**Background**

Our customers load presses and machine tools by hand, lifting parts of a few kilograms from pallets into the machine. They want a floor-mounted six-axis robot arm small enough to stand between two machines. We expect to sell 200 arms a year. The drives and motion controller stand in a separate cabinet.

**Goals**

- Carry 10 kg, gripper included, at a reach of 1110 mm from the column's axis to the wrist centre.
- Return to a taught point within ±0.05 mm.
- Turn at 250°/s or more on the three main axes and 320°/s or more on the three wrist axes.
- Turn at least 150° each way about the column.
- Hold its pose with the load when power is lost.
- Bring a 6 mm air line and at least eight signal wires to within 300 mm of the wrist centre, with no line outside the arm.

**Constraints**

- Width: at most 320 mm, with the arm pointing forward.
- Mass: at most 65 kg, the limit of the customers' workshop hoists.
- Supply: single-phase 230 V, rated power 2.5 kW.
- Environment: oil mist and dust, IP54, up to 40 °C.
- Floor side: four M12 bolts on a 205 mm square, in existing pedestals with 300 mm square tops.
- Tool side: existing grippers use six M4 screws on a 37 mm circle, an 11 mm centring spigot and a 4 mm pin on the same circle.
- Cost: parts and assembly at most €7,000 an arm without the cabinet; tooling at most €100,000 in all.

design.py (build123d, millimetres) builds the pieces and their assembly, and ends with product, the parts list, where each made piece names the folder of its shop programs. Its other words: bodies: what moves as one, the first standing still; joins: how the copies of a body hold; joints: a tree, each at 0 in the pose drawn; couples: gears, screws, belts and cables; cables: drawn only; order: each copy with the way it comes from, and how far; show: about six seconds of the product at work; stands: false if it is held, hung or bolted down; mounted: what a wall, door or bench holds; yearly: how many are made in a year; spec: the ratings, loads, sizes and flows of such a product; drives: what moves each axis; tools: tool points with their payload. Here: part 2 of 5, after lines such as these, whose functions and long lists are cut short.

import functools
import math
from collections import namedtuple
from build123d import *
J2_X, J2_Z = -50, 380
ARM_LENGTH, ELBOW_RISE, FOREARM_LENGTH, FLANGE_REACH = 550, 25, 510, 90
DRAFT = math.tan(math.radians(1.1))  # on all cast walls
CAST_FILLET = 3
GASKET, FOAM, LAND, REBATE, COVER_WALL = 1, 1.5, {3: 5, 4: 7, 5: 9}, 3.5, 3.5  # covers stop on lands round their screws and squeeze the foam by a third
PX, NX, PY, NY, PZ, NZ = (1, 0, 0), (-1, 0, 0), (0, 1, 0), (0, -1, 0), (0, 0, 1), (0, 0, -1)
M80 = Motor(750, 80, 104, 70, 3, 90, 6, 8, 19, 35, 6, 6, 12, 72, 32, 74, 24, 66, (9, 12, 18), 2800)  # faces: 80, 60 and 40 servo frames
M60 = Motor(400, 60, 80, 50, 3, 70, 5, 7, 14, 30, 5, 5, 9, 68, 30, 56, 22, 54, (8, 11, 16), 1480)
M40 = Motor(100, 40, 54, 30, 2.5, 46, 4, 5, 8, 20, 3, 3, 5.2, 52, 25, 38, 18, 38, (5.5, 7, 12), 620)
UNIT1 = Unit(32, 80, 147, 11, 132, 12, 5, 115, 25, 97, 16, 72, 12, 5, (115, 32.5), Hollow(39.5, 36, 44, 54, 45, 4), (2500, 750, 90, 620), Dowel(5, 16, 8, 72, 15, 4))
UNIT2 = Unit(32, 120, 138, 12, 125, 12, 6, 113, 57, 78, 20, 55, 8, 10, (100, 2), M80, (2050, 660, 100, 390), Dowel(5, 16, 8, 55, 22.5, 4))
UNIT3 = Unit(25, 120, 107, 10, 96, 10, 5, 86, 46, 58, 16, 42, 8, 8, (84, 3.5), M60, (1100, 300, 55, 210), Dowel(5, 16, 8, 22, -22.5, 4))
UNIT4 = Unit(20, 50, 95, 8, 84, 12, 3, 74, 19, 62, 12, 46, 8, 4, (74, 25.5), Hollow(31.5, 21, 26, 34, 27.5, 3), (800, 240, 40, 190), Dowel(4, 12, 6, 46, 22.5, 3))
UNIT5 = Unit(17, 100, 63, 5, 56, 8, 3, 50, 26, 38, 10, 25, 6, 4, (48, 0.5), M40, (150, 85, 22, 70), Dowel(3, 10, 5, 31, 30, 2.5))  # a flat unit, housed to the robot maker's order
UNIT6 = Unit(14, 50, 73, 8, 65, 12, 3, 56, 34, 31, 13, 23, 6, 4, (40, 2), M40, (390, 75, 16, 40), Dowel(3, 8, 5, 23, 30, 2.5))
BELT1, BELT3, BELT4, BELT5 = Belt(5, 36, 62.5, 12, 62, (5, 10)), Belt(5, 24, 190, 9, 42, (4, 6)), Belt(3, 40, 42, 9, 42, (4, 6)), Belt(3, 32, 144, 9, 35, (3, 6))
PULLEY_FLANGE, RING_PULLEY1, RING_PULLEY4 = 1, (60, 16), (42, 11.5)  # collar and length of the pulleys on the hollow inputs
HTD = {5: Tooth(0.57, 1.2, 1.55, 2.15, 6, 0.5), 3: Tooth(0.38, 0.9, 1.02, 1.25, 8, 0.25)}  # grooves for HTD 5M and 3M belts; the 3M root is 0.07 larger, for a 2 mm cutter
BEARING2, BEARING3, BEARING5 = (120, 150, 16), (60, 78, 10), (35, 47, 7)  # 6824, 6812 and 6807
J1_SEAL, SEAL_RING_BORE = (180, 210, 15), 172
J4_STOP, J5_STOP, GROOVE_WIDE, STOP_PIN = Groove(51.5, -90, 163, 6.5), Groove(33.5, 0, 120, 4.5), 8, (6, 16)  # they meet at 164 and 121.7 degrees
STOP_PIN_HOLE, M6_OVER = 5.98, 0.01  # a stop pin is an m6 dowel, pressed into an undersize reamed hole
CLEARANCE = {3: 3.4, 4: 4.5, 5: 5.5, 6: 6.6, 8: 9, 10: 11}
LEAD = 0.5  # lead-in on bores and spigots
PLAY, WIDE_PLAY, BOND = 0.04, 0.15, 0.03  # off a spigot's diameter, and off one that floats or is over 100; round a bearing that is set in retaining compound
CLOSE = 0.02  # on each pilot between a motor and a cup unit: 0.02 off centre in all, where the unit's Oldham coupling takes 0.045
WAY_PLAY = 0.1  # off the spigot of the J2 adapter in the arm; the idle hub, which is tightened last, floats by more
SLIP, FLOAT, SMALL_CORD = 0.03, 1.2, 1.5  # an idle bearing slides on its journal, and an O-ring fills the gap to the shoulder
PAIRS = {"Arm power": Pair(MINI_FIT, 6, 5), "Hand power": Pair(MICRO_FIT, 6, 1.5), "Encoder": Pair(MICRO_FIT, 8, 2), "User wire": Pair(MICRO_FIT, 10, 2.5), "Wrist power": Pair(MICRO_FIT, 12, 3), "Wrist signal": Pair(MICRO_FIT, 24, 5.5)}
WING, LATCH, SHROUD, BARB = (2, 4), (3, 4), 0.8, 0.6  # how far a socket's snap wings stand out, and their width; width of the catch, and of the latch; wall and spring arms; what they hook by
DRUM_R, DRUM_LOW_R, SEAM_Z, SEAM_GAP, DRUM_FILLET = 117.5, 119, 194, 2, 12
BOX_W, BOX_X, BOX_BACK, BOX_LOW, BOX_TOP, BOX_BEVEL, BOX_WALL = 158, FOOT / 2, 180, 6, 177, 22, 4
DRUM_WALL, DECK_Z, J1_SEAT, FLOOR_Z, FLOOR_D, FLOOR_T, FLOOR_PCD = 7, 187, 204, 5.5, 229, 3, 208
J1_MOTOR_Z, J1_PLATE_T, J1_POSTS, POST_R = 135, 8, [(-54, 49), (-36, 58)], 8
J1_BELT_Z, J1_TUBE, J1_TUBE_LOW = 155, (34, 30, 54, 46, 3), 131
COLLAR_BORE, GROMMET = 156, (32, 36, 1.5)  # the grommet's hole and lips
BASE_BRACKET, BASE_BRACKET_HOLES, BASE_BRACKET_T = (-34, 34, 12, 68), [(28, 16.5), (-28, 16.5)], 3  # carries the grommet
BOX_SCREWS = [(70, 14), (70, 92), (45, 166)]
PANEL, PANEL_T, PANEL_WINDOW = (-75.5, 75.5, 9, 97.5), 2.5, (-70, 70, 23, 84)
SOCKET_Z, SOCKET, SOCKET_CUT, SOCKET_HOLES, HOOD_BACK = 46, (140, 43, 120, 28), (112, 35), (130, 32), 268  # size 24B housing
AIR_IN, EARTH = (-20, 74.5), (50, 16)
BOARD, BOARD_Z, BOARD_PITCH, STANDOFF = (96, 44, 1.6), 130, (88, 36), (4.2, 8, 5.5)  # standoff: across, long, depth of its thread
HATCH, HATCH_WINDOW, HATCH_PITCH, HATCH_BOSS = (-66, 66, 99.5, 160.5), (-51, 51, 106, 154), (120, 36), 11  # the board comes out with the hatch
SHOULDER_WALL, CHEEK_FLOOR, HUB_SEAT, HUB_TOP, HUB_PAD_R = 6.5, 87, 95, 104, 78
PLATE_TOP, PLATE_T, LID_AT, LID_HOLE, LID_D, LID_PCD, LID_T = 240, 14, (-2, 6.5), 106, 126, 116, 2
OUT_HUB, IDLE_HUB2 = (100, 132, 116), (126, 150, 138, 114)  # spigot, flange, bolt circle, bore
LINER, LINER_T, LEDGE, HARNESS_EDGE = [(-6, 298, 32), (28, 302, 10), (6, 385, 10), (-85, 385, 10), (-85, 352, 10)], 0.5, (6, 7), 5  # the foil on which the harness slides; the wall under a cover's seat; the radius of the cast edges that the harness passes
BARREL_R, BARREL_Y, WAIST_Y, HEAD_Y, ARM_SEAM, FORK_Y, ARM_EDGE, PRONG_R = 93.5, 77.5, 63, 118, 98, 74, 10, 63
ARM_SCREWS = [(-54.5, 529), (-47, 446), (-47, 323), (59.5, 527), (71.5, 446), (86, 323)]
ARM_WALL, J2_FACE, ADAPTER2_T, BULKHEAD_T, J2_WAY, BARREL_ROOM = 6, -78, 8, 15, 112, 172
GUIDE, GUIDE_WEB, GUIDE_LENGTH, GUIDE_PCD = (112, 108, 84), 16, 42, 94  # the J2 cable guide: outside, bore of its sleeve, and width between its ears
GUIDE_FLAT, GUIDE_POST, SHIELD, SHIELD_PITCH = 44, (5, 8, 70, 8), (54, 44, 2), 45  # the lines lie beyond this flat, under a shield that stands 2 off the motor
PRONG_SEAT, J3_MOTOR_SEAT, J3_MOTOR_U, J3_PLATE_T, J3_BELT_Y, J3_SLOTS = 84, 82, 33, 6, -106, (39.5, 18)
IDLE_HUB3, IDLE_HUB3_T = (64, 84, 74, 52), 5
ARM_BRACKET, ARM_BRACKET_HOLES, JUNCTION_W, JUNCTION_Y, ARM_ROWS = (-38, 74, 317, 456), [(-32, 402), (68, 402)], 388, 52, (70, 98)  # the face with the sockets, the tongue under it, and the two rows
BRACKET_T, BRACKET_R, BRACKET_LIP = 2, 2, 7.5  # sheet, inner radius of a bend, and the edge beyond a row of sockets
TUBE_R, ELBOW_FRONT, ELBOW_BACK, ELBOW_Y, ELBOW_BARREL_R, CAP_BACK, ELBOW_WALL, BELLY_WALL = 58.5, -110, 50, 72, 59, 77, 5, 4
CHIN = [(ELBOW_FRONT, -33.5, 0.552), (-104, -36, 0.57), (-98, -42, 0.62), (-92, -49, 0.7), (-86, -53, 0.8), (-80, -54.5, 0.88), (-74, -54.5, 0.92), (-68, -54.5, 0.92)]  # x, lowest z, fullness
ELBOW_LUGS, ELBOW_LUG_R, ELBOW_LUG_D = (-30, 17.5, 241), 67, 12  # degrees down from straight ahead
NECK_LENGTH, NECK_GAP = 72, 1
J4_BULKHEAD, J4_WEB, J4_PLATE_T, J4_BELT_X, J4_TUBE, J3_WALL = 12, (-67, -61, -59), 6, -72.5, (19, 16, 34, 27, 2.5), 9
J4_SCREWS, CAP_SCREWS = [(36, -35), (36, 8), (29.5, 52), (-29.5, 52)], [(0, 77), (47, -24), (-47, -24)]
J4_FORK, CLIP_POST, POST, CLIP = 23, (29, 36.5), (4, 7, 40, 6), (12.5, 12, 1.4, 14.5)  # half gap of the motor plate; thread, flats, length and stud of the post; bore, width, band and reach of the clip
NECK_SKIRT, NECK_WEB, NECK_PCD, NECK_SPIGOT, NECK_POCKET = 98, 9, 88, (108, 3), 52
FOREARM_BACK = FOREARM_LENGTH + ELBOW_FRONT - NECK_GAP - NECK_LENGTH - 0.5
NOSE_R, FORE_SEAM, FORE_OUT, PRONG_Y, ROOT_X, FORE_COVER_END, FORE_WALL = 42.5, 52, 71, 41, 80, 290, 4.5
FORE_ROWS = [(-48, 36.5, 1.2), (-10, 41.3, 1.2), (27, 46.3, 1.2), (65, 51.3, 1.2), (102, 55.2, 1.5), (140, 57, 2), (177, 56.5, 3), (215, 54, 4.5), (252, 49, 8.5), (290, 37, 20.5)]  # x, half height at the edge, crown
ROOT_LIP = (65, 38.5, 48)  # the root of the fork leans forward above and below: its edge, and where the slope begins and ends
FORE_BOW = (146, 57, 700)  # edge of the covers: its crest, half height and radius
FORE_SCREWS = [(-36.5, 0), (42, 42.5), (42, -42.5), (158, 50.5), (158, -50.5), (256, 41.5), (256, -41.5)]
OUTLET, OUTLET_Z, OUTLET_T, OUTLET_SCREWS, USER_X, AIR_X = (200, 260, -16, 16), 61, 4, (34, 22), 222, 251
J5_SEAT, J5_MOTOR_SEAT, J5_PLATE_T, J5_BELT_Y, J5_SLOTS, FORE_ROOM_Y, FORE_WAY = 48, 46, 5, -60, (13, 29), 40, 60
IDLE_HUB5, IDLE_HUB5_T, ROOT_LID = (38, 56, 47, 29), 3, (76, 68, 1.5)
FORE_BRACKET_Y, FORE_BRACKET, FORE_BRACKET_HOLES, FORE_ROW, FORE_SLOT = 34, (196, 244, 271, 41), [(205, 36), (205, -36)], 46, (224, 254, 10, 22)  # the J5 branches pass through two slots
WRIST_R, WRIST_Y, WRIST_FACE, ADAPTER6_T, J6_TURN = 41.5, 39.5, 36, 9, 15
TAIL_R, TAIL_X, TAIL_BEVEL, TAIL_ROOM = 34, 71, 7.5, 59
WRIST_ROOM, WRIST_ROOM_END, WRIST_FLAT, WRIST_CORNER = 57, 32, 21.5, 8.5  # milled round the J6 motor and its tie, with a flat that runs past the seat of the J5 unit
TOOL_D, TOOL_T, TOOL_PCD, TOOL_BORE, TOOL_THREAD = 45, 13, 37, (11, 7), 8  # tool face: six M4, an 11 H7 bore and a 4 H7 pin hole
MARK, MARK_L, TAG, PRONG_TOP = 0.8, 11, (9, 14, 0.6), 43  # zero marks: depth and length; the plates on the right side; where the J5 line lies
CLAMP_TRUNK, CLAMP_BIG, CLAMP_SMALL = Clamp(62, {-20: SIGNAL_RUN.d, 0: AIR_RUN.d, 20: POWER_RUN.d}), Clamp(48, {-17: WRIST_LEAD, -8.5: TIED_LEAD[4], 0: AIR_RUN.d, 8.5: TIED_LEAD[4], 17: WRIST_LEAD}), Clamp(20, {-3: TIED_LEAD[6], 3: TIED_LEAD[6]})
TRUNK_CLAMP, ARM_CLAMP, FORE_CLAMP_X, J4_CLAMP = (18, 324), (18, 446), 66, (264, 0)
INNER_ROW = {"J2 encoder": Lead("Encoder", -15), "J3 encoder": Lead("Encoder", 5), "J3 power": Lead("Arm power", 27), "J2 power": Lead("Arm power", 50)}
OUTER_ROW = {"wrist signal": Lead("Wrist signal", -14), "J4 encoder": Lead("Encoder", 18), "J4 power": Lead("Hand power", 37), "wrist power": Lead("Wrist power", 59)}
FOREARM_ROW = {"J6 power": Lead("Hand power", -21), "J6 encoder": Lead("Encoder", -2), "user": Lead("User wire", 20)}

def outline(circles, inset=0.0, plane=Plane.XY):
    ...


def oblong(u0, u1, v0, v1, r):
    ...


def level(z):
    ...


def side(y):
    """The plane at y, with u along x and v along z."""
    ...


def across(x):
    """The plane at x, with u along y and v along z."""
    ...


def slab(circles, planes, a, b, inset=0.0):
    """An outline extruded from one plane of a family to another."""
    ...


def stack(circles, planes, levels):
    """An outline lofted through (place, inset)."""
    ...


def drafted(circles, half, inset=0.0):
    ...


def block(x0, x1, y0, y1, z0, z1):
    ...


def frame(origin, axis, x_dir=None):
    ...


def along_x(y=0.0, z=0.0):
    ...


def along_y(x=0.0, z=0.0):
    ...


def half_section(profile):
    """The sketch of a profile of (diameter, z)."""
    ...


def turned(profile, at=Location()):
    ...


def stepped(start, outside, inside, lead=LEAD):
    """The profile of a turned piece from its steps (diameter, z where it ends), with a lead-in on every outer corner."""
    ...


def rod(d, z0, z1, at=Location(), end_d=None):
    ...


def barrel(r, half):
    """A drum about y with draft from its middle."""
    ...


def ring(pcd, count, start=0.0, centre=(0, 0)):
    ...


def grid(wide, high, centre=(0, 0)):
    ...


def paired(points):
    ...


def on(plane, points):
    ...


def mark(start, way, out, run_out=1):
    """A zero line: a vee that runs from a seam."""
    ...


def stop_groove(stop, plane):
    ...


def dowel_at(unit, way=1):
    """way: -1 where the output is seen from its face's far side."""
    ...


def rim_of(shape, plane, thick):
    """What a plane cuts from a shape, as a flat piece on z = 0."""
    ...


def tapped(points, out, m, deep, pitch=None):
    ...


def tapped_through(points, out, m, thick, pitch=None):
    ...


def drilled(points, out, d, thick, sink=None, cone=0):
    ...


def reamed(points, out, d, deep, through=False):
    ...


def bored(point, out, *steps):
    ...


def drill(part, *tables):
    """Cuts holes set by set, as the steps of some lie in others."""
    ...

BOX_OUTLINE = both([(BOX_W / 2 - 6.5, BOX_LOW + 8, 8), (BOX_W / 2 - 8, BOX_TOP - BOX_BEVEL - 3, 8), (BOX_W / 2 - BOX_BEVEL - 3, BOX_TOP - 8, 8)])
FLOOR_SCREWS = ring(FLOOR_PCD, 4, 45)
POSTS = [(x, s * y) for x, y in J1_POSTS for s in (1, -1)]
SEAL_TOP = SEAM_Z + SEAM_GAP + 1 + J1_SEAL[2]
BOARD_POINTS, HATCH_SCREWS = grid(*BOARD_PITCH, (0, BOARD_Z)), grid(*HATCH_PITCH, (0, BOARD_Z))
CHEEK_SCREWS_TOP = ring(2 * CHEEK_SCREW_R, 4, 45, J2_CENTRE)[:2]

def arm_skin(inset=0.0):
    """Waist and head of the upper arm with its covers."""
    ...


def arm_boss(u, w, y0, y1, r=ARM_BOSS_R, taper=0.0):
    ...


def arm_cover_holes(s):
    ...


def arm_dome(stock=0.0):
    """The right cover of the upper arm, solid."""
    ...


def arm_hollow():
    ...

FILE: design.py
@functools.cache
def arm_shell():
    with BuildPart() as cover:
        add(arm_dome())
        add(arm_hollow(), mode=Mode.SUBTRACT)
        add([rod(LAND[3], ARM_SEAM, ARM_SEAM + GASKET, along_y(*p)) for p in ARM_SCREWS])
    return cover.part


def make_right_arm_cover():
    with BuildPart() as cover:
        add(arm_shell())
    return drill(cover.part, arm_cover_holes(1))


def make_left_arm_cover():
    with BuildPart() as cover:
        add(mirror(arm_shell(), Plane.XZ, mode=Mode.PRIVATE))
    return drill(cover.part, arm_cover_holes(-1))


@functools.cache
def make_arm_gasket():
    with BuildPart() as hollow:
        add(arm_skin(ARM_WALL))
        add([arm_boss(u, w, ARM_SEAM - 5, HEAD_Y) for u, w in ARM_SCREWS], mode=Mode.SUBTRACT)
    with BuildPart() as gasket:
        add(rim_of(arm_skin() - hollow.part, side(ARM_SEAM + GASKET), FOAM))
        with Locations(*ARM_SCREWS):
            Hole(LAND[3] / 2)
    return gasket.part


# ================================================================ elbow
J3_FACE = UNIT3.face - UNIT3.flange - PRONG_SEAT
J4_CENTRE, J4_MOTOR = (0, ELBOW_RISE), (0, ELBOW_RISE - BELT4.centres)
J4_PIN, J4_PIN_SUNK = Vector(ELBOW_FRONT, 0, ELBOW_RISE + J4_STOP.r), STOP_PIN[1] - NECK_GAP - J4_STOP.deep + 0.5
ELBOW_HOLES = {
    "J3 pilot": bored((0, -ELBOW_Y, 0), NY, (UNIT3.body + 2, ELBOW_Y + J3_FACE - 2.5), (UNIT3.out_d + PLAY, ELBOW_Y + J3_FACE)),
    "J3 output": drilled(on(side(J3_FACE), ring(UNIT3.out_pcd, UNIT3.out_n)), NY, CLEARANCE[8], J3_WALL),
    "J3 dowel": reamed(on(side(J3_FACE), dowel_at(UNIT3, -1)), NY, UNIT3.dowel.shank, J3_WALL, True),
    "bearing": bored((0, ELBOW_Y, 0), PY, (BEARING3[1] + BOND, BEARING3[2])),
    "J4 unit": bored((ELBOW_FRONT, 0, ELBOW_RISE), NX, (UNIT4.body + PLAY, J4_BULKHEAD)),
    "J4 flange": tapped(on(across(ELBOW_FRONT), ring(UNIT4.pcd, UNIT4.n, 0, J4_CENTRE)), NX, UNIT4.screw, 7),
    "J4 stop": reamed([J4_PIN], NX, STOP_PIN_HOLE, J4_PIN_SUNK),
    "J4 plate": tapped_through(on(across(J4_WEB[2]), J4_SCREWS), PX, 4, J4_WEB[2] - J4_WEB[0]),
    "cap": tapped(on(across(ELBOW_BACK), CAP_SCREWS), PX, 4, 8),
}


def egg(x, low, full, inset=0.0):
    """Section of the elbow: the tube, and under it the belly for the J4 motor."""
    r, deep = TUBE_R - inset, ELBOW_RISE - low - inset
    at = lambda y, z: Vector(x, y, ELBOW_RISE + z)
    flanks = [Edge.make_bezier(at(s * r, 0), at(s * r, -full * deep), at(s * full * r, -deep + 1.3 * DRAFT * full * r), at(0, -deep)) for s in (1, -1)]
    return Wire([Edge.make_three_point_arc(at(r, 0), at(0, r), at(-r, 0)), *flanks])


def elbow_body(inset, back):
    rows = [row for row in CHIN if not inset or row[0] > ELBOW_FRONT + J4_BULKHEAD - 1]
    extra = lambda x: (0.3 * max(-80 - x, 0) + BELLY_WALL - inset) * bool(inset)  # the wall is measured square to the chin
    wires = [egg(x, low + extra(x), full, inset) for x, low, full in rows]
    return Solid.make_loft(wires).fuse(Solid.extrude(Face(wires[-1]), (back - CHIN[-1][0], 0, 0)))


def elbow_lugs(top=ELBOW_Y):
    spots = [(-ELBOW_LUG_R * math.cos(math.radians(a)), -ELBOW_LUG_R * math.sin(math.radians(a))) for a in ELBOW_LUGS]
    return [stack([(x, z, ELBOW_LUG_D / 2), (0.8 * x, 0.8 * z, ELBOW_LUG_D / 2)], side, [(42, -0.6), (top, 0)]) for x, z in spots]


def elbow_marks(run_out=1):
    """Zero lines of J3 and J4 on the left, seats of their plates on the right."""
    return [mark((ELBOW_FRONT, -TUBE_R, ELBOW_RISE), PX, NY, run_out), mark((DRAFT * 66 - ELBOW_BARREL_R, -ELBOW_Y, 0), PY, NX, run_out),
            block(ELBOW_FRONT - 5, ELBOW_FRONT + TAG[0] + 2, TUBE_R - 0.8, 70, ELBOW_RISE - 12, ELBOW_RISE + 12),
            block(-60, 2 - ELBOW_BARREL_R, ELBOW_Y - TAG[0] - 1, 80, -TAG[1] / 2 - 1, TAG[1] / 2 + 1)]


def cap_boss(y, z, x0, x1, taper=0.0):
    return stack([(y, z, 5), (1.2 * y, 1.12 * z, 5)], across, [(x0, 0), (x1, -taper)])


@functools.cache
def elbow_room(run_out=1):
    with BuildPart() as web:  # carries the J4 motor plate
        add(block(J4_WEB[0], J4_WEB[1], -70, 70, -70, 100))
        add([slab([(*a, 5.5), (*b, 5.5)], across, J4_WEB[0], J4_WEB[2]) for a, b in (J4_SCREWS[:2], J4_SCREWS[2:])])
        add(slab([(*J4_MOTOR, 24), (0, ELBOW_RISE + 5, 27)], across, J4_WEB[0] - 1, J4_WEB[2] + 1), mode=Mode.SUBTRACT)  # the belt goes through
    with BuildPart() as room:
        add(elbow_body(ELBOW_WALL, ELBOW_BACK + run_out))
        fillet(room.faces().sort_by(Axis.X)[0].edges(), CAST_FILLET)
        add(web.part, mode=Mode.SUBTRACT)
        add(turned([(0, -ELBOW_Y), (UNIT3.body + 14, -ELBOW_Y), (UNIT3.body + 14, J3_FACE), (UNIT3.body - 4, J3_FACE + J3_WALL - 1), (60, J3_FACE + J3_WALL - 1), (58, J3_FACE + J3_WALL), (0, J3_FACE + J3_WALL)], along_y()), mode=Mode.SUBTRACT)
        add([cap_boss(y, z, ELBOW_BACK - 14, ELBOW_BACK + run_out + 1) for y, z in CAP_SCREWS], mode=Mode.SUBTRACT)
        add(turned([(0, 40), (92, 40), (92, ELBOW_Y - BEARING3[2] - 8), (BEARING3[1] - 6, ELBOW_Y - BEARING3[2] - 3), (BEARING3[1] - 6, ELBOW_Y + 1), (0, ELBOW_Y + 1)], along_y()) - block(ELBOW_BACK - 14, 70, 0, 80, -60, -15))
    return room.part


@functools.cache
def make_elbow():
    with BuildPart() as elbow:
        add(elbow_body(0, ELBOW_BACK))
        add(barrel(ELBOW_BARREL_R, ELBOW_Y))
        add(elbow_lugs())
        add(block(ELBOW_BACK, 100, -80, 80, -80, 100), mode=Mode.SUBTRACT)  # seat of the cap
        add([elbow_room(), *elbow_marks()], mode=Mode.SUBTRACT)
    return drill(elbow.part, ELBOW_HOLES)


CAP_SINK = ELBOW_BACK + 12.5
CAP_HOLES = {"screws": drilled(on(across(CAP_BACK), CAP_SCREWS), PX, CLEARANCE[4], CAP_BACK - ELBOW_BACK, sink=(8, CAP_BACK - CAP_SINK))}


def cap_dome(stock=0.0, wall=0.0):
    back = CAP_BACK - wall
    levels = [(ELBOW_BACK + GASKET - stock, -DRAFT * stock), (back - 8, 0.5), (back - 3.5, 1.8), (back - 1, 4.2), (back, 7.5)]
    return Solid.make_loft([egg(x, *CHIN[-1][1:], wall + inset) for x, inset in levels], True)


def cap_hollow():
    return cap_dome(4, COVER_WALL).cut(*(cap_boss(y, z, ELBOW_BACK - 5, CAP_BACK, 1.5) for y, z in CAP_SCREWS))


def make_elbow_cap():
    with BuildPart() as cap:
        add(cap_dome())
        add(cap_hollow(), mode=Mode.SUBTRACT)
        add([rod(LAND[4], ELBOW_BACK, ELBOW_BACK + GASKET, along_x(*p)) for p in CAP_SCREWS])
    return drill(cap.part, CAP_HOLES)


def make_cap_gasket():
    band = lambda inset: Solid.extrude(Face(egg(0, *CHIN[-1][1:], inset)), (2, 0, 0))
    with BuildPart() as gasket:
        add(rim_of(band(0) - band(BELLY_WALL).cut(*(cap_boss(y, z, -1, 3) for y, z in CAP_SCREWS)), across(1), FOAM))
        with Locations(*CAP_SCREWS):
            Hole(LAND[4] / 2)
    return gasket.part


# ================================================================ forearm
J5_MOTOR = (BELT5.centres, 0)
J5_PLATE_SCREWS = grid(2 * J5_SLOTS[0], 2 * J5_SLOTS[1], J5_MOTOR)
FORE_SPIGOT = FOREARM_BACK + 0.5 + NECK_SPIGOT[1]
FORE_REAR_WALL, ROOT_WALL = FORE_SPIGOT - 13, 6
OUTLET_CENTRE = (USER_X, 0)
FORE_CLAMP_SCREWS = [(FORE_CLAMP_X, s * CLAMP_SMALL.pitch / 2) for s in (1, -1)]
FORE_HOLES = {
    "J5 unit": bored((0, -FORE_SEAM, 0), NY, (UNIT5.od + 1, FORE_SEAM - J5_SEAT), (UNIT5.body + PLAY, FORE_SEAM - PRONG_Y)),
    "J5 flange": tapped_through(on(side(-J5_SEAT), ring(UNIT5.pcd, UNIT5.n)), NY, 3, J5_SEAT - PRONG_Y),
    "J5 plate": tapped_through(on(side(-J5_MOTOR_SEAT), J5_PLATE_SCREWS), NY, 4, J5_MOTOR_SEAT - FORE_ROOM_Y),
    "left cover": tapped(on(side(-FORE_SEAM), FORE_SCREWS), NY, 3, 6.5),
    "J5 hub": bored((0, FORE_SEAM, 0), PY, (IDLE_HUB5[1] + 1, FORE_SEAM - J5_SEAT), (IDLE_HUB5[0], FORE_SEAM - PRONG_Y)),
    "J5 hub screws": tapped_through(on(side(J5_SEAT), ring(IDLE_HUB5[2], 4, 45)), PY, 3, J5_SEAT - PRONG_Y),
    "J5 stop": reamed(on(side(FORE_SEAM), [(J5_STOP.r, 0)]), PY, STOP_PIN_HOLE, FORE_SEAM - PRONG_Y, True),
    "bracket": tapped_through(on(side(FORE_BRACKET_Y), FORE_BRACKET_HOLES), PY, 4, 8),
    "clamp": tapped_through(on(side(FORE_SEAM), FORE_CLAMP_SCREWS), PY, 3, FORE_SEAM - PRONG_Y),
    "right cover": tapped(on(side(FORE_SEAM), FORE_SCREWS), PY, 3, 6.5),
    "neck": tapped_through(on(across(FORE_SPIGOT), ring(NECK_PCD, 6, 30)), PX, 5, FORE_SPIGOT - FORE_REAR_WALL),
    "root lid": tapped_through(on(across(ROOT_X), ring(ROOT_LID[1], 4, 45)), NX, 3, ROOT_WALL),
    "outlet": tapped_through(on(level(OUTLET_Z), grid(*OUTLET_SCREWS, OUTLET_CENTRE)), PZ, 3, 11),
    "socket": drilled([Vector(USER_X, 0, OUTLET_Z)], PZ, 18, 11),
    "air": drilled([Vector(AIR_X, 0, OUTLET_Z)], PZ, 12, 11),
}


def fore_section(x, high, crown, wide, bulge):
    at = lambda y, z: Vector(x, y, z)
    corners = [at(wide, high), at(-wide, high), at(-wide, -high), at(wide, -high)]
    middles = [at(0, high + crown), at(-wide - bulge, 0), at(0, -high - crown), at(wide + bulge, 0)]
    return Wire([Edge.make_three_point_arc(a, m, b) for a, m, b in zip(corners, middles, corners[1:] + corners[:1])])


@functools.cache
def forearm_skin(inset=0.0, section=fore_section):
    wide, r = FORE_SEAM + 2 - inset, TUBE_R - inset
    high = math.sqrt(r * r - wide * wide)
    rows = [(x, h - inset, crown, wide, 3.2) for x, h, crown in FORE_ROWS] + [(FOREARM_BACK, high, r - high, wide, r - wide)]
    with BuildPart() as skin:
        add(Solid.make_loft([section(*row) for row in rows]))
        add(drafted([(0, 0, NOSE_R + 1.1), (300, 0, 170)], 70), mode=Mode.INTERSECT)
    return skin.part


def fore_outline(back=0.0):
    r, (x, high, big) = 29 - 0.03 * back, FORE_BOW
    end = FORE_COVER_END - 0.5 - back - r
    corner = math.sqrt((big - r + 0.1) ** 2 - (end - x) ** 2) - big + high
    return [(0, 0, NOSE_R), (x, big - high, big), (end, -corner, r), (end, corner, r), (x, high - big, big)]


def fore_boss(x, z, y0, y1, taper=0.0):
    return stack([(x, z, 4.2), (x - 7 * (z == 0), z + math.copysign(7, z) * (z != 0), 4.2)], side, [(y0, 0), (y1, -taper)])


def fore_window(s):
    return slab(fore_outline(), side, s * (FORE_ROOM_Y - 1), s * 70, 6.5) & block(ROOT_X + ROOT_WALL, 300, -80, 80, -80, 80)


def fore_fork():
    edge, low, high = ROOT_LIP
    half = [(ROOT_X, low), (edge, high), (edge, 80), (-100, 80)]
    with BuildPart() as fork:
        with BuildSketch(Plane.XZ):
            Polygon(*[(x, -z) for x, z in half[::-1]], *half, align=None)
        extrude(amount=PRONG_Y, both=True)
        fillet([e for e in fork.edges() if e.center().X > 0 and abs(e.center().Y) > 1], 2.5)
    return fork.part


def outlet_pad(top=OUTLET_Z):
    return stack(oblong(OUTLET[0] - 1, OUTLET[1] + 1, 48, top, 0.5), side, [(OUTLET[2] - 1, 0.45), (0, 0), (OUTLET[3] + 1, 0.45)])


def fore_mark(run_out=1):
    return mark((FOREARM_BACK, -TUBE_R, 0), NX, NY, run_out)


@functools.cache
def forearm_room():
    with BuildPart() as room:
        add(forearm_skin(FORE_WALL))
        add(block(ROOT_X + ROOT_WALL, FORE_REAR_WALL, -FORE_ROOM_Y, FORE_ROOM_Y + 5, -80, 80), mode=Mode.INTERSECT)
        add([fore_window(s) for s in (1, -1)])
        add([fore_boss(x, z, s * (FORE_SEAM - 11), s * 71) for x, z in FORE_SCREWS[3:] for s in (1, -1)], mode=Mode.SUBTRACT)
        add([slab(oblong(J5_MOTOR[0] - 21, J5_MOTOR[0] + 21, s * 29 - 5 + 15 * (s - 1), s * 29 + 5 + 15 * (s + 1), 3), side, -J5_MOTOR_SEAT, -FORE_ROOM_Y) for s in (1, -1)], mode=Mode.SUBTRACT)  # seats of the J5 motor plate
        add([slab([(x, z, 5), (x, 1.6 * z, 5)], side, FORE_BRACKET_Y - 8, FORE_BRACKET_Y) for x, z in FORE_BRACKET_HOLES], mode=Mode.SUBTRACT)
        add(rod(FORE_WAY, ROOT_X - 1, FORE_SPIGOT + 1, along_x()))
    return room.part


@functools.cache
def make_forearm():
    with BuildPart() as fore:
        add(forearm_skin())
        add(outlet_pad(OUTLET_Z + 2))
        add(turned([(0, FOREARM_BACK - 1), (NECK_SPIGOT[0] - WIDE_PLAY, FOREARM_BACK - 1), (NECK_SPIGOT[0] - WIDE_PLAY, FORE_SPIGOT - LEAD), (NECK_SPIGOT[0] - WIDE_PLAY - 2 * LEAD, FORE_SPIGOT), (0, FORE_SPIGOT)], along_x()))
        add([block(-60, FORE_COVER_END, s * FORE_SEAM, s * 80, -80, 80) for s in (1, -1)], mode=Mode.SUBTRACT)  # seats of the covers
        add([fore_fork(), fore_mark(), block(0, 300, -40, 40, OUTLET_Z, 80)], mode=Mode.SUBTRACT)
        add(mark((0, -PRONG_Y, PRONG_TOP), NY, PZ), mode=Mode.SUBTRACT)  # zero line of J5
        add(forearm_room(), mode=Mode.SUBTRACT)
    return drill(fore.part, FORE_HOLES)


FORE_SINK = FORE_SEAM + 6
FORE_COVER_HOLES = {"screws": drilled(on(side(FORE_OUT), FORE_SCREWS), PY, CLEARANCE[3], FORE_OUT - FORE_SEAM, sink=(6, FORE_OUT - FORE_SINK))}


def fore_dome(stock=0.0, wall=0.0):
    """The forearm cover, which fits either side, solid."""
    knee, angles = FORE_SEAM + 4.5, [math.radians(a) for a in range(14, 85, 10)]
    rise = lambda a: (math.sin(a) - math.sin(angles[0])) / (math.sin(angles[-1]) - math.sin(angles[0]))
    draw = lambda a: (math.cos(angles[0]) - math.cos(a)) / (math.cos(angles[0]) - math.cos(angles[-1]))
    wires = [outline(fore_outline(95 * draw(a) + 5 * wall * draw(a) ** 0.5), 0.2 + wall + (15 - wall) * draw(a), side(knee - wall / 2 + (FORE_OUT - wall / 2 - knee) * rise(a))).outer_wire() for a in angles]
    return Solid.make_loft(wires).fuse(Solid.make_loft([outline(fore_outline(), wall - DRAFT * stock, side(FORE_SEAM + GASKET - stock)).outer_wire(), wires[0]], True))


def fore_hollow():
    return fore_dome(4, COVER_WALL).cut(*(fore_boss(x, z, FORE_SEAM - 5, FORE_OUT, 0.6) for x, z in FORE_SCREWS))


@functools.cache
def make_forearm_cover():
    with BuildPart() as cover:
        add(fore_dome())
        add(fore_hollow(), mode=Mode.SUBTRACT)
        add([rod(LAND[3], FORE_SEAM, FORE_SEAM + GASKET, along_y(*p)) for p in FORE_SCREWS])
    return drill(cover.part, FORE_COVER_HOLES)


@functools.cache
def make_forearm_gasket():
    inside = slab(fore_outline(), side, -1, 3, 5).cut(*(fore_boss(x, z, -2, 4) for x, z in FORE_SCREWS))
    with BuildPart() as gasket:
        add(rim_of(slab(fore_outline(), side, 0, 2) - inside, side(1), FOAM))
        with Locations(*FORE_SCREWS):
            Hole(LAND[3] / 2)
    return gasket.part


# ================================================================ wrist
J5_FACE = UNIT5.face - UNIT5.flange - J5_SEAT
J6_SEAT, WRIST_PILOT = -WRIST_FACE - ADAPTER6_T, 4
WRIST_TOP = WRIST_R - DRAFT * (WRIST_Y - MARK_L / 2)
WRIST_HOLES = {
    "J5 pilot": bored((0, -WRIST_Y, 0), NY, (UNIT5.body + 1.5, WRIST_Y + J5_FACE - 2), (UNIT5.out_d + PLAY, WRIST_Y + J5_FACE)),
    "bearing": bored((0, WRIST_Y, 0), PY, (BEARING5[1] + BOND, BEARING5[2])),
    "J5 output": drilled(on(side(-WRIST_FLAT), ring(UNIT5.out_pcd, UNIT5.out_n)), PY, CLEARANCE[4], -J5_FACE - WRIST_FLAT, cone=9.2),
    "J5 dowel": reamed(on(side(J5_FACE), dowel_at(UNIT5, -1)), NY, UNIT5.dowel.shank, -J5_FACE - WRIST_FLAT, True),
    "J6 pilot": bored((-WRIST_FACE, 0, 0), NX, (WRIST_ROOM, WRIST_PILOT)),
    "J6 flange": tapped(on(across(-WRIST_FACE), ring(UNIT6.pcd, UNIT6.n, J6_TURN)), NX, 3, 8.6),
}


def wrist_tube(front):
    """Nose and tail, which holds the J6 motor."""
    return turned([(0, front), (UNIT6.od, front), (UNIT6.od, -10), (2 * TAIL_R, 0), (2 * TAIL_R, TAIL_X + 1 - TAIL_BEVEL), (2 * (TAIL_R - TAIL_BEVEL), TAIL_X + 1), (0, TAIL_X + 1)], along_x()) & drafted(oblong(-100, TAIL_X, -60, 60, 5), 60)


def motor_way(x):
    """Section of the milled room for the J6 motor."""
    with BuildSketch(across(x)) as way:
        Circle(WRIST_ROOM / 2 - 0.1)  # the cutter spares the pilot
        with Locations((-WRIST_FLAT, 0)):
            Rectangle(WRIST_ROOM, WRIST_ROOM, align=(Align.MAX, Align.CENTER), mode=Mode.SUBTRACT)
        fillet([v for v in way.vertices() if abs(v.X + WRIST_FLAT) < 0.01], WRIST_CORNER)
    return way.sketch


def wrist_tail_room():
    """The cored end of the room, into which the cutter runs out, and the way to the J5 hub."""
    room = rod(TAIL_ROOM, WRIST_ROOM_END, TAIL_X - 5, along_x())
    for end, r in ((0, CAST_FILLET), (-1, 7)):
        room = room.fillet(r, [room.edges().filter_by(GeomType.CIRCLE).sort_by(Axis.X)[end]])
    return [room, rod(BEARING5[1] - 4, 0, WRIST_Y + 1, along_y())]


@functools.cache
def make_wrist_body():
    way = motor_way(-WRIST_FACE)
    with BuildPart() as wrist:
        add(barrel(WRIST_R, WRIST_Y))
        add(block(-60, -WRIST_FACE, -60, 60, -60, 60), mode=Mode.SUBTRACT)
        add(wrist_tube(-WRIST_FACE))
        add(wrist_tail_room(), mode=Mode.SUBTRACT)
        extrude(way, WRIST_FACE + WRIST_ROOM_END + CAST_FILLET, dir=PX, mode=Mode.SUBTRACT)
        extrude(stop_groove(J5_STOP, side(WRIST_Y)), J5_STOP.deep, dir=NY, mode=Mode.SUBTRACT)
        add(mark((0, -WRIST_Y, WRIST_TOP), PY, PZ), mode=Mode.SUBTRACT)  # zero line of J5
    return drill(wrist.part, WRIST_HOLES)


# ================================================================ turned pieces: hubs, adapters, tubes, neck and tool flange
def turned_piece(profile, holes):
    with BuildPart() as piece:
        revolve(half_section(profile), Axis.Z)
    return drill(piece.part, holes)


def clear(points, z, m, thick, out=PZ, sink=None):
    """Clearance holes for screws of size m, from the face at z."""
    return drilled(on(level(z), points), out, CLEARANCE[m], thick, sink)


HUB_T, HUB_FACE, HUB_WEB, HUB_POCKET, PILOT = HUB_TOP - HUB_SEAT, -J2_FACE - HUB_SEAT, 12, 74, 3
HUB_COVER_SCREWS = [(x - J2_X, z - J2_Z) for x, z in CHEEK_SCREWS_TOP]
OUTPUT_HUB = stepped(HUB_FACE - PILOT, [(OUT_HUB[0] - PLAY, 0), (OUT_HUB[1], HUB_T)], [(UNIT2.out_d + PLAY, HUB_FACE), (34, HUB_FACE + HUB_WEB), (HUB_POCKET, HUB_T)])
OUTPUT_HUB_HOLES = {
    "output": clear(ring(UNIT2.out_pcd, UNIT2.out_n), HUB_FACE + HUB_WEB, UNIT2.out_m, HUB_WEB),
    "dowel": reamed(on(level(HUB_FACE + HUB_WEB), dowel_at(UNIT2)), PZ, UNIT2.dowel.shank, HUB_WEB, True),
    "flange": clear(ring(OUT_HUB[2], 12), HUB_T, 6, HUB_T),
    "cover": tapped_through(on(level(HUB_T), HUB_COVER_SCREWS), PZ, 4, HUB_T),
}


def make_output_hub():
    return turned_piece(OUTPUT_HUB, OUTPUT_HUB_HOLES)

def idle_hub(hub, bearing, reach, thick):
    """A hollow journal on a spigot and a flange. It floats in its bore, finds the axis of the reducer in its bearing, and is tightened last."""
    spigot, flange, _, bore = hub
    return stepped(-reach - bearing[2], [(bearing[0] - SLIP, FLOAT - reach), (spigot - WIDE_PLAY, 0), (flange, thick)], [(bore, thick)])


BEARING2_Y = BARREL_Y - 0.5
J2_HUB, J3_HUB, J5_HUB = idle_hub(IDLE_HUB2, BEARING2, HUB_SEAT - BEARING2_Y, HUB_T), idle_hub(IDLE_HUB3, BEARING3, PRONG_SEAT - ELBOW_Y, IDLE_HUB3_T), idle_hub(IDLE_HUB5, BEARING5, J5_SEAT - WRIST_Y, IDLE_HUB5_T)
J2_HUB_SINK = 5  # the harness sweeps over these heads
J2_HUB_HOLES = {"flange": clear(ring(IDLE_HUB2[2], 8, 22.5), HUB_T, 5, HUB_T, PZ, (9.5, J2_HUB_SINK)), "cover": tapped(on(level(HUB_T), HUB_COVER_SCREWS), PZ, 4, 8.5)}
J3_HUB_HOLES = {"flange": clear(ring(IDLE_HUB3[2], 6), IDLE_HUB3_T, 4, IDLE_HUB3_T)}
J5_HUB_HOLES = {"flange": clear(ring(IDLE_HUB5[2], 4, 45), IDLE_HUB5_T, 3, IDLE_HUB5_T)}


def make_j2_idle_hub():
    return turned_piece(J2_HUB, J2_HUB_HOLES)


def make_j3_idle_hub():
    return turned_piece(J3_HUB, J3_HUB_HOLES)


def make_j5_idle_hub():
    return turned_piece(J5_HUB, J5_HUB_HOLES)


O_RING2, O_RING6 = (104, 2, 3, 1.5), (52, SMALL_CORD, 2, 1.15)  # bore and cord, width and depth of the groove
MOTOR_RING2, MOTOR_RING6 = ((m.pilot + 3, *O_RING6[1:]) for m in (M80, M40))  # keep the grease in at the motor's flange
J2_MOTOR_Z, J6_MOTOR_Z = -ADAPTER2_T - PILOT, -ADAPTER6_T - PILOT
J2_ADAPTER = stepped(J2_MOTOR_Z, [(J2_WAY - WAY_PLAY, -ADAPTER2_T), (UNIT2.od, 0)], [(M80.pilot + CLOSE, -UNIT2.lid[1] - 0.2), (UNIT2.lid[0] + CLOSE, 0)])
J6_ADAPTER = stepped(J6_MOTOR_Z, [(WRIST_ROOM - PLAY, -ADAPTER6_T), (UNIT6.od, 0)], [(M40.pilot + CLOSE, -UNIT6.lid[1] - 0.2), (UNIT6.lid[0] + CLOSE, 0)])
J2_ADAPTER_HOLES = {"unit": clear(ring(UNIT2.pcd, UNIT2.n), 0, UNIT2.screw, ADAPTER2_T), "motor": tapped_through(on(level(0), ring(M80.pcd, 4, 45)), PZ, M80.screw, -J2_MOTOR_Z),
                    "guide": tapped_through(on(level(0), ring(GUIDE_PCD, 2)), PZ, GUIDE_POST[0], -J2_MOTOR_Z)}
J6_ADAPTER_HOLES = {"unit": clear(ring(UNIT6.pcd, UNIT6.n, J6_TURN), 0, UNIT6.screw, ADAPTER6_T), "motor": tapped_through(on(level(0), ring(M40.pcd, 4, 45)), PZ, M40.screw, -J6_MOTOR_Z)}


def adapter(profile, holes, unit_ring, motor_ring):
    with BuildPart() as plate:
        revolve(half_section(profile), Axis.Z)
        for (bore, _, wide, deep), z in ((unit_ring, 0), (motor_ring, min(z for _, z in profile))):
            with BuildSketch(level(z)):
                Circle(bore / 2 + wide)
                Circle(bore / 2, mode=Mode.SUBTRACT)
            extrude(amount=deep, both=True, mode=Mode.SUBTRACT)
    return drill(plate.part, holes)


def make_j2_adapter():
    return adapter(J2_ADAPTER, J2_ADAPTER_HOLES, O_RING2, MOTOR_RING2)


def make_j6_adapter():
    return adapter(J6_ADAPTER, J6_ADAPTER_HOLES, O_RING6, MOTOR_RING6)


def seal_ring(stock=0.0):
    """The hardened track of the turret seal, with its stock for grinding"""
    return stepped(0, [(J1_SEAL[0] + 2 * stock, SEAL_TOP - SEAM_Z)], [(SEAL_RING_BORE - 2 * stock, SEAL_TOP - SEAM_Z)], 1 + stock)


def make_seal_ring():
    return turned_piece(seal_ring(), {})


def cable_tube(sizes, length):
    outside, bore, flange, _, thick = sizes
    return stepped(-length, [(outside, 0), (flange, thick)], [(bore, thick)], 0.4)


J4_PLATE_X = J4_WEB[2] + J4_PLATE_T
J4_FACE = ELBOW_FRONT - UNIT4.face
J1_LINER, J4_LINER = cable_tube(J1_TUBE, PLATE_TOP - J1_TUBE_LOW), cable_tube(J4_TUBE, J4_PLATE_X + 1 - J4_FACE + NECK_WEB)
J1_LINER_HOLES, J4_LINER_HOLES = {"flange": clear(ring(J1_TUBE[3], 3, 30), J1_TUBE[4], 3, J1_TUBE[4])}, {"flange": clear(ring(J4_TUBE[3], 2), J4_TUBE[4], 3, J4_TUBE[4])}


def make_j1_cable_tube():
    return turned_piece(J1_LINER, J1_LINER_HOLES)


def make_j4_cable_tube():
    return turned_piece(J4_LINER, J4_LINER_HOLES)


NECK_REAR = NECK_GAP - UNIT4.face  # the neck is drawn from the face of the J4 output
NECK_FRONT, NECK_SINK, NECK_BOSS, NECK_LOBE = NECK_REAR + NECK_LENGTH, 2.5, 6.5, 8.5
NECK_SEAT = NECK_FRONT - NECK_SPIGOT[1]
NECK = stepped(NECK_REAR, [(2 * TUBE_R, NECK_FRONT)], [(NECK_SKIRT, -PILOT), (UNIT4.out_d + PLAY, 0), (J4_TUBE[0] + 0.2, NECK_WEB), (NECK_PCD - 2 * NECK_BOSS - 1, NECK_SEAT), (NECK_SPIGOT[0], NECK_FRONT)])
NECK_LOBES = [c for k in range(6) for a in [30 + 60 * k] for c in ((*ring(2 * (NECK_POCKET - NECK_LOBE), 1, a - 20.5)[0], NECK_LOBE), (*ring(NECK_PCD, 1, a)[0], -NECK_BOSS), (*ring(2 * (NECK_POCKET - NECK_LOBE), 1, a + 20.5)[0], NECK_LOBE))]
NECK_HOLES = {
    "forearm": clear(ring(NECK_PCD, 6, 30), -PILOT, 5, NECK_SEAT + PILOT, NZ, (9.5, NECK_SINK + PILOT)),
    "output": clear(ring(UNIT4.out_pcd, UNIT4.out_n), NECK_WEB, UNIT4.out_m, NECK_WEB),
    "dowel": reamed(on(level(NECK_WEB), dowel_at(UNIT4)), PZ, UNIT4.dowel.shank, NECK_WEB, True),
    "tube": tapped_through(on(level(NECK_WEB), ring(J4_TUBE[3], 2)), PZ, 3, NECK_WEB),
}
NECK_MARKS = {-1: [(NECK_REAR, 1), (NECK_FRONT, -1)], 1: [(NECK_REAR, 1)]}  # on the left and on the right: where a line starts, and its way


def make_neck():
    with BuildPart() as neck:
        revolve(half_section(NECK), Axis.Z)
        extrude(outline(NECK_LOBES, plane=level(NECK_WEB)), NECK_SEAT - NECK_WEB, dir=PZ, mode=Mode.SUBTRACT)
        extrude(stop_groove(J4_STOP, level(NECK_REAR)), J4_STOP.deep, dir=PZ, mode=Mode.SUBTRACT)
        add([mark((s * TUBE_R, 0, z), (0, 0, way), (s, 0, 0)) for s, lines in NECK_MARKS.items() for z, way in lines], mode=Mode.SUBTRACT)
    return drill(neck.part, NECK_HOLES)


TOOL_FACE, TOOL_SINK = FLANGE_REACH + J6_SEAT - UNIT6.face, 4.5
TOOL_FLANGE = stepped(TOOL_FACE - TOOL_T, [(TOOL_D, TOOL_FACE - 3), (TOOL_D - 2, TOOL_FACE)], [(UNIT6.out_d + PLAY, 0), (TOOL_BORE[0] - 2, TOOL_FACE - TOOL_BORE[1]), (TOOL_BORE[0], TOOL_FACE)], 0.4)
TOOL_HOLES = {
    "output": clear(ring(UNIT6.out_pcd, UNIT6.out_n), TOOL_FACE, UNIT6.out_m, TOOL_FACE, PZ, (7.5, TOOL_SINK)),
    "tool": tapped(on(level(TOOL_FACE), ring(TOOL_PCD, 6, 30)), PZ, 4, TOOL_THREAD),
    "pin": reamed(on(level(TOOL_FACE), ring(TOOL_PCD, 1)), PZ, 4, 6),
    "dowel": reamed(on(level(0), dowel_at(UNIT6)), NZ, UNIT6.dowel.shank, UNIT6.dowel.length - UNIT6.dowel.sunk + 0.5),
}


def make_tool_flange():
    with BuildPart() as flange:
        revolve(half_section(TOOL_FLANGE), Axis.Z)
        add(mark((0, -TOOL_D / 2, TOOL_FACE - TOOL_T), PZ, NY), mode=Mode.SUBTRACT)  # zero line of J6, on top
    return drill(flange.part, TOOL_HOLES)


# ================================================================ belt stages
def tip_r(belt):
    return belt.teeth * belt.pitch / math.tau - HTD[belt.pitch].drop


def groove_circles(belt):
    """The groove that lies on the x axis, as part of an outline: tip radius, root, tip radius."""
    tooth, flank = HTD[belt.pitch], math.radians(HTD[belt.pitch].flank)
    centre, apart = tip_r(belt) - tooth.deep + tooth.root, tooth.root + tooth.tip
    off = apart - centre * math.sin(flank)  # from the axis to the centre of a tip radius, across the flank and along it
    along = math.sqrt((tip_r(belt) - tooth.tip) ** 2 - off ** 2)
    x, y = along * math.cos(flank) - off * math.sin(flank), along * math.sin(flank) + off * math.cos(flank)
    return [(x, -y, tooth.tip), (centre, 0, -tooth.root), (x, y, tooth.tip)]


def grooves(belt, z):
    """The sketch of what lies outside a pulley's teeth."""
    teeth = [(*ring(2 * math.hypot(x, y), 1, math.degrees(math.atan2(y, x)) + 360 * k / belt.teeth)[0], r) for k in range(belt.teeth) for x, y, r in groove_circles(belt)]
    with BuildSketch(level(z)) as gaps:
        Circle(tip_r(belt) + 1)
        add(outline(teeth), mode=Mode.SUBTRACT)
    return gaps.sketch


RING_FLOOR, RIM_STOCK = 1.5, 0.1  # the tips are cut with the grooves


def ring_pulley_profile(belt, unit, sizes):
    collar, length = sizes
    return stepped(-PILOT, [(collar, RING_FLOOR), (2 * (tip_r(belt) + RIM_STOCK), length)], [(unit.feed.d + PLAY, 0), (unit.feed.bore, length)], 0.3)


def ring_pulley_holes(unit, sizes):
    return {"input": clear(ring(unit.feed.pcd, 6), sizes[1], unit.feed.screw, sizes[1])}


def ring_pulley(belt, unit, sizes):
    gaps = grooves(belt, RING_FLOOR)
    with BuildPart() as pulley:
        revolve(half_section(ring_pulley_profile(belt, unit, sizes)), Axis.Z)
        extrude(gaps, sizes[1], dir=PZ, mode=Mode.SUBTRACT)
    return drill(pulley.part, ring_pulley_holes(unit, sizes))


def make_j1_ring_pulley():
    return ring_pulley(BELT1, UNIT1, RING_PULLEY1)


def make_j4_ring_pulley():
    return ring_pulley(BELT4, UNIT4, RING_PULLEY4)


def keyed_bore(motor, z0, z1, play):
    return [rod(motor.shaft + play, z0, z1), block(0, motor.key_top, -motor.key / 2 - 0.01, motor.key / 2 + 0.01, z0, z1)]


@functools.cache
def make_pulley(belt, motor, hub, flanges=2):
    """Its hub seats on the step of the shaft. With one flange it can be pushed into a belt that hangs on a ring pulley, whose collar is the other."""
    half = belt.width / 2 + 0.5
    end, tips = half + PULLEY_FLANGE, 2 * (tip_r(belt) + RIM_STOCK)
    foot = [(0, -end - hub)] + [(motor.shaft + 10, -end - hub), (motor.shaft + 10, -end)] * bool(hub)
    head = [(tips, half), (belt.rim, half), (belt.rim, end)] if flanges == 2 else [(tips, end - LEAD), (tips - 2 * LEAD, end)]
    gaps = grooves(belt, -half)
    with BuildPart() as pulley:
        revolve(half_section(foot + [(belt.rim, -end), (belt.rim, -half), (tips, -half), *head, (0, end)]), Axis.Z)
        extrude(gaps, 2 * half if flanges == 2 else 2 * end, dir=PZ, mode=Mode.SUBTRACT)
        add([*keyed_bore(motor, -2 * end - hub, 2 * end, 0.02), rod(belt.set_screw[0], motor.key_top - 1, belt.rim, along_x())], mode=Mode.SUBTRACT)
    return pulley.part


def make_belt(belt):
    """Round two pulleys, one on the origin and one along x."""
    drop, back, root, deep = HTD[belt.pitch][:4]
    r = tip_r(belt) + drop
    half = belt.centres + math.pi * r

    def spot(s, h):
        """The point s along the loop from the far side of the first pulley, h outside the pitch line."""
        s = s % (2 * half)
        along = min(s, 2 * half - s)
        x = min(max(along - math.pi * r / 2, 0), belt.centres)
        a = (along - x) / r
        return x - (r + h) * math.cos(a), math.copysign((r + h) * math.sin(a), half - s)
    teeth = [[spot(k * belt.pitch + u, -drop - h) for u, h in ((-0.88 * root, 0), (0, 0.9 * deep), (0.88 * root, 0))] for k in range(round(2 * half / belt.pitch))]
    with BuildPart() as loop:
        with BuildSketch():
            SlotCenterPoint((belt.centres / 2, 0), (0, 0), 2 * (r + back))
            add(Face(Wire([e for a, b in zip(teeth, teeth[1:] + teeth[:1]) for e in (Edge.make_three_point_arc(*a), Edge.make_line(a[2], b[0]))])), mode=Mode.SUBTRACT)
        extrude(amount=belt.width / 2, both=True)
    return loop.part


# Motor plates lie on z = 0 about the motor's axis; their slots run along x, toward the joint.
Plate = namedtuple("Plate", "motor thick edge screws screw travel windows posts", defaults=([],))
J4_PLATE_SCREWS, J4_PLATE_POSTS = ([(J4_MOTOR[1] - z, -y) for y, z in points] for points in (J4_SCREWS, [CLIP_POST]))
J4_EAR = ring(M60.pcd, 4, 45)
J1_PLATE = Plate(M80, J1_PLATE_T, [(32, -32, 8), (32, 32, 8), (-4, 53, 8), (-28.5, 58, 8), (-BELT1.centres, 0, 27), (-28.5, -58, 8), (-4, -53, 8)], [(-BELT1.centres - x, y) for x, y in POSTS], 5, 2, [(-BELT1.centres, 0, J1_TUBE[0] + 6)])
J3_PLATE = Plate(M60, J3_PLATE_T, oblong(-31, 31, -45, 45, 6), grid(2 * J3_SLOTS[1], 2 * J3_SLOTS[0]), 4, 2.5, [])
J4_PRONGS = [(-47, 42, -12), (*J4_PLATE_SCREWS[3], 6.5), (-36, J4_FORK - 6, -6), (-36, 6 - J4_FORK, -6), (*J4_PLATE_SCREWS[2], 6.5)]  # the belt is seen and plucked between them
J4_PLATE = Plate(M60, J4_PLATE_T, [(*J4_EAR[3], 4.5), (*J4_EAR[0], 4.5), *J4_PRONGS, (-27, -36, 5.5), (19, -36, 5.5)], J4_PLATE_SCREWS, 4, 2, [], J4_PLATE_POSTS)
J5_PLATE = Plate(M40, J5_PLATE_T, oblong(-21, 21, -35, 35, 4), grid(2 * J5_SLOTS[0], 2 * J5_SLOTS[1]), 4, 2, [])


def plate_holes(plate):
    return {"pilot": bored((0, 0, 0), NZ, (plate.motor.pilot + PLAY, plate.thick)), "motor": tapped_through(on(level(0), ring(plate.motor.pcd, 4, 45)), NZ, plate.motor.screw, plate.thick),
            **({"post": tapped_through(on(level(0), plate.posts), NZ, POST[0], plate.thick)} if plate.posts else {})}


def motor_plate(plate):
    with BuildPart() as piece:
        with BuildSketch():
            add(outline(plate.edge))
            with Locations(*plate.screws):
                SlotCenterToCenter(2 * plate.travel, CLEARANCE[plate.screw], mode=Mode.SUBTRACT)
            for x, y, d in plate.windows:
                with Locations((x, y)):
                    Circle(d / 2, mode=Mode.SUBTRACT)
        extrude(amount=plate.thick)
    return drill(piece.part, plate_holes(plate))


def make_j1_motor_plate():
    return motor_plate(J1_PLATE)


def make_j3_motor_plate():
    return motor_plate(J3_PLATE)


def make_j4_motor_plate():
    return motor_plate(J4_PLATE)


def make_j5_motor_plate():
    return motor_plate(J5_PLATE)


# ================================================================ flat pieces, clamps and the board
def disc(d, thick, holes):
    with BuildPart() as lid:
        with BuildSketch():
            Circle(d / 2)
            with Locations(*holes[0]):
                Circle(CLEARANCE[holes[1]] / 2, mode=Mode.SUBTRACT)
        extrude(amount=thick)
    return lid.part


def make_floor_plate():
    return disc(FLOOR_D - 1, FLOOR_T, (FLOOR_SCREWS, 4))


def make_turret_lid():
    return disc(LID_D, LID_T, (ring(LID_PCD, 4, 45), 3))


def make_root_lid():
    return disc(ROOT_LID[0], ROOT_LID[2], (ring(ROOT_LID[1], 4, 45), 3))


def flat(edge, thick, holes, windows=(), inset=0.0):
    with BuildPart() as piece:
        with BuildSketch():
            add(outline(edge, inset))
            for window in windows:
                add(outline(window), mode=Mode.SUBTRACT)
        extrude(amount=thick)
    return drill(piece.part, holes)


PANEL_SCREWS, SOCKET_SCREWS = paired(BOX_SCREWS[:2]), grid(*SOCKET_HOLES, (0, SOCKET_Z))
PANEL_HOLES = {
    "box": clear(PANEL_SCREWS, PANEL_T, 5, PANEL_T),
    "socket": clear(SOCKET_SCREWS, PANEL_T, 4, PANEL_T),
    "air": drilled(on(level(PANEL_T), [AIR_IN]), PZ, 10.3, PANEL_T),
}
HATCH_HOLES = {"box": clear(HATCH_SCREWS, PANEL_T, 4, PANEL_T), "standoffs": drilled(on(level(PANEL_T), BOARD_POINTS), PZ, STANDOFF[0], PANEL_T)}


def make_connector_panel():  # cut-out and holes of the size 24B housing
    return flat(oblong(*PANEL, 5), PANEL_T, PANEL_HOLES, [oblong(-SOCKET_CUT[0] / 2, SOCKET_CUT[0] / 2, SOCKET_Z - SOCKET_CUT[1] / 2, SOCKET_Z + SOCKET_CUT[1] / 2, 3)])


def make_battery_hatch():
    return flat(oblong(*HATCH, 5), PANEL_T, HATCH_HOLES)


def make_cheek_liner():  # self-adhesive
    return flat(LINER, LINER_T, {})


def window_gasket(window):
    return flat(oblong(*window, 5), FOAM, {}, [oblong(*window, 5)], 0.2 - REBATE)


def make_panel_gasket():
    return window_gasket(PANEL_WINDOW)


def make_hatch_gasket():
    return window_gasket(HATCH_WINDOW)


def make_box_gasket():
    with BuildPart() as band:
        extrude(outline(BOX_OUTLINE), FOAM, dir=PZ)
        extrude(outline(BOX_OUTLINE, BOX_WALL + 1), FOAM, dir=PZ, mode=Mode.SUBTRACT)
        with BuildSketch():
            with Locations(*paired(BOX_SCREWS)):
                Circle(LAND[5] / 2 + 3)
        extrude(amount=FOAM)
        with Locations(*paired(BOX_SCREWS)):
            Hole(LAND[5] / 2)
    return band.part


def across_pair(centre, pitch, upright=False):
    return grid(0, pitch, centre)[1:3] if upright else grid(pitch, 0, centre)[:2]


BASE_BRACKET_TABLE = {"base": clear(BASE_BRACKET_HOLES, BASE_BRACKET_T, 4, BASE_BRACKET_T), "grommet": drilled(on(level(BASE_BRACKET_T), [(0, SOCKET_Z)]), PZ, GROMMET[0], BASE_BRACKET_T)}


def make_base_bracket():
    return flat(oblong(*BASE_BRACKET, 4), BASE_BRACKET_T, BASE_BRACKET_TABLE)


# The bent brackets are drawn in the frames of their links. A socket stands on its sheet, the plug's side up and the latch toward y
Fold = namedtuple("Fold", "plane corners")  # the middle line of a sheet, seen along its bends
ARM_BRACKET_Y, FORE_FACE_Y, MID = PRONG_SEAT + 2 * BRACKET_T, FORE_BRACKET_Y + BRACKET_T, BRACKET_T / 2  # the faces on which the clamps stand
JUNCTION_TOP, FLANGE_W, FLANGE_X = ARM_BRACKET_HOLES[0][1] + 8, JUNCTION_W + MID, FORE_BRACKET[0] - MID
ARM_FOLD = Fold(Plane.YZ, [(ARM_BRACKET_Y - MID, ARM_BRACKET[3]), (ARM_BRACKET_Y - MID, FLANGE_W), (ARM_ROWS[1] + BRACKET_LIP, FLANGE_W)])
JUNCTION_FOLD = Fold(Plane.YZ, [(PRONG_SEAT + MID, JUNCTION_TOP), (PRONG_SEAT + MID, FLANGE_W), (JUNCTION_Y - MID, FLANGE_W), (JUNCTION_Y - MID, ARM_BRACKET[2])])
FORE_FOLD = Fold(Plane.XY, [(FORE_BRACKET[2], FORE_FACE_Y - MID), (FLANGE_X, FORE_FACE_Y - MID), (FLANGE_X, FORE_ROW + BRACKET_LIP)])
LEADS = {**INNER_ROW, **OUTER_ROW, **FOREARM_ROW}
SEATS = {**{name: frame((lead.at, y, JUNCTION_W), NZ, NX) for row, y in zip((INNER_ROW, OUTER_ROW), ARM_ROWS) for name, lead in row.items()},
         **{name: frame((FORE_BRACKET[0], FORE_ROW, lead.at), PX, NZ) for name, lead in FOREARM_ROW.items()}}


def pair_wide(pair):
    return (pair.ways / 2 - 1) * pair.series.pitch + pair.series.rim


def cut_out(name):
    """For a Mini-Fit or Micro-Fit socket with snap wings; the notch passes its catch, and takes it one way round only."""
    pair = PAIRS[LEADS[name].pair]
    with BuildSketch(Plane(SEATS[name])) as cut:
        Rectangle(pair_wide(pair) + 2 * WING[0] + 0.2, pair.series.high + 0.2)
        with Locations((0, pair.series.high / 2)):
            Rectangle(LATCH[0] + 1, 2 * BARB + 0.8)
    return cut.sketch


def clamp_threads(y, centre, clamp, upright=False):
    return tapped_through(on(side(y), across_pair(centre, clamp.pitch, upright)), PY, 3, BRACKET_T)


ARM_BRACKET_TABLE = {"arm": drilled(on(side(ARM_BRACKET_Y), ARM_BRACKET_HOLES), PY, CLEARANCE[4], 2 * BRACKET_T), "clamp": clamp_threads(ARM_BRACKET_Y, ARM_CLAMP, CLAMP_BIG)}
JUNCTION_TABLE = {"arm": ARM_BRACKET_TABLE["arm"], "clamp": clamp_threads(JUNCTION_Y, TRUNK_CLAMP, CLAMP_TRUNK)}
FORE_BRACKET_TABLE = {"arm": drilled(on(side(FORE_FACE_Y), FORE_BRACKET_HOLES), PY, CLEARANCE[4], BRACKET_T), "clamp": clamp_threads(FORE_FACE_Y, J4_CLAMP, CLAMP_BIG, True)}


def bent_bracket(fold, edge, row, holes, slots=()):
    """edge: its outline, seen from the right."""
    cuts = [cut_out(name) for name in row]
    with BuildPart() as bracket:
        with BuildSketch(fold.plane):
            with BuildLine():
                FilletPolyline(*fold.corners, radius=BRACKET_R + MID)
            trace(line_width=BRACKET_T)
        extrude(amount=100, both=True)
        add(slab(edge, side, 0, HEAD_Y), mode=Mode.INTERSECT)
        for cut in cuts:
            extrude(cut, BRACKET_T + 1, both=True, mode=Mode.SUBTRACT)
        for slot in slots:
            add(slab(slot, side, 0, HEAD_Y), mode=Mode.SUBTRACT)
    return drill(bracket.part, holes)


def make_arm_bracket():
    (u0, u1, _, top), half = ARM_BRACKET, CLAMP_BIG.pitch / 2 + 4
    corners = [(u1 - 4, JUNCTION_W - 8), (u1 - 4, JUNCTION_TOP), (ARM_CLAMP[0] + half, top - 4), (ARM_CLAMP[0] - half, top - 4), (u0 + 4, JUNCTION_TOP), (u0 + 4, JUNCTION_W - 8)]
    return bent_bracket(ARM_FOLD, [(*p, 4) for p in corners], OUTER_ROW, ARM_BRACKET_TABLE)


def make_arm_junction():
    (u0, u1, low, _), half = ARM_BRACKET, CLAMP_TRUNK.pitch / 2 + 4
    corners = [(TRUNK_CLAMP[0] + half, low + 4), (u1 - 4, JUNCTION_W - 12), (u1 - 4, JUNCTION_TOP - 4), (u0 + 4, JUNCTION_TOP - 4), (u0 + 4, JUNCTION_W - 12), (TRUNK_CLAMP[0] - half, low + 4)]
    return bent_bracket(JUNCTION_FOLD, [(*p, 4) for p in corners], INNER_ROW, JUNCTION_TABLE)


def make_forearm_bracket():
    (front, waist, rear, half), (x0, x1, near, far) = FORE_BRACKET, FORE_SLOT
    corners = [(front - 8, 4 - half), (waist - 4, 4 - half), (rear - 4, -CLAMP_BIG.pitch / 2 - 1)]
    edge = [(x, z, 4) for x, z in corners] + [(x, -z, 4) for x, z in corners[::-1]]
    return bent_bracket(FORE_FOLD, edge, FOREARM_ROW, FORE_BRACKET_TABLE, [oblong(x0, x1, near, far, 5), oblong(x0, x1, -far, -near, 5)])


OUTLET_HOLES = {"forearm": clear(grid(*OUTLET_SCREWS, OUTLET_CENTRE), OUTLET_T, 3, OUTLET_T), "socket": tapped_through(on(level(OUTLET_T), [(USER_X, 0)]), PZ, 16, OUTLET_T, 1),
                "air": tapped_through(on(level(OUTLET_T), [(AIR_X, 0)]), PZ, 10, OUTLET_T, 1)}
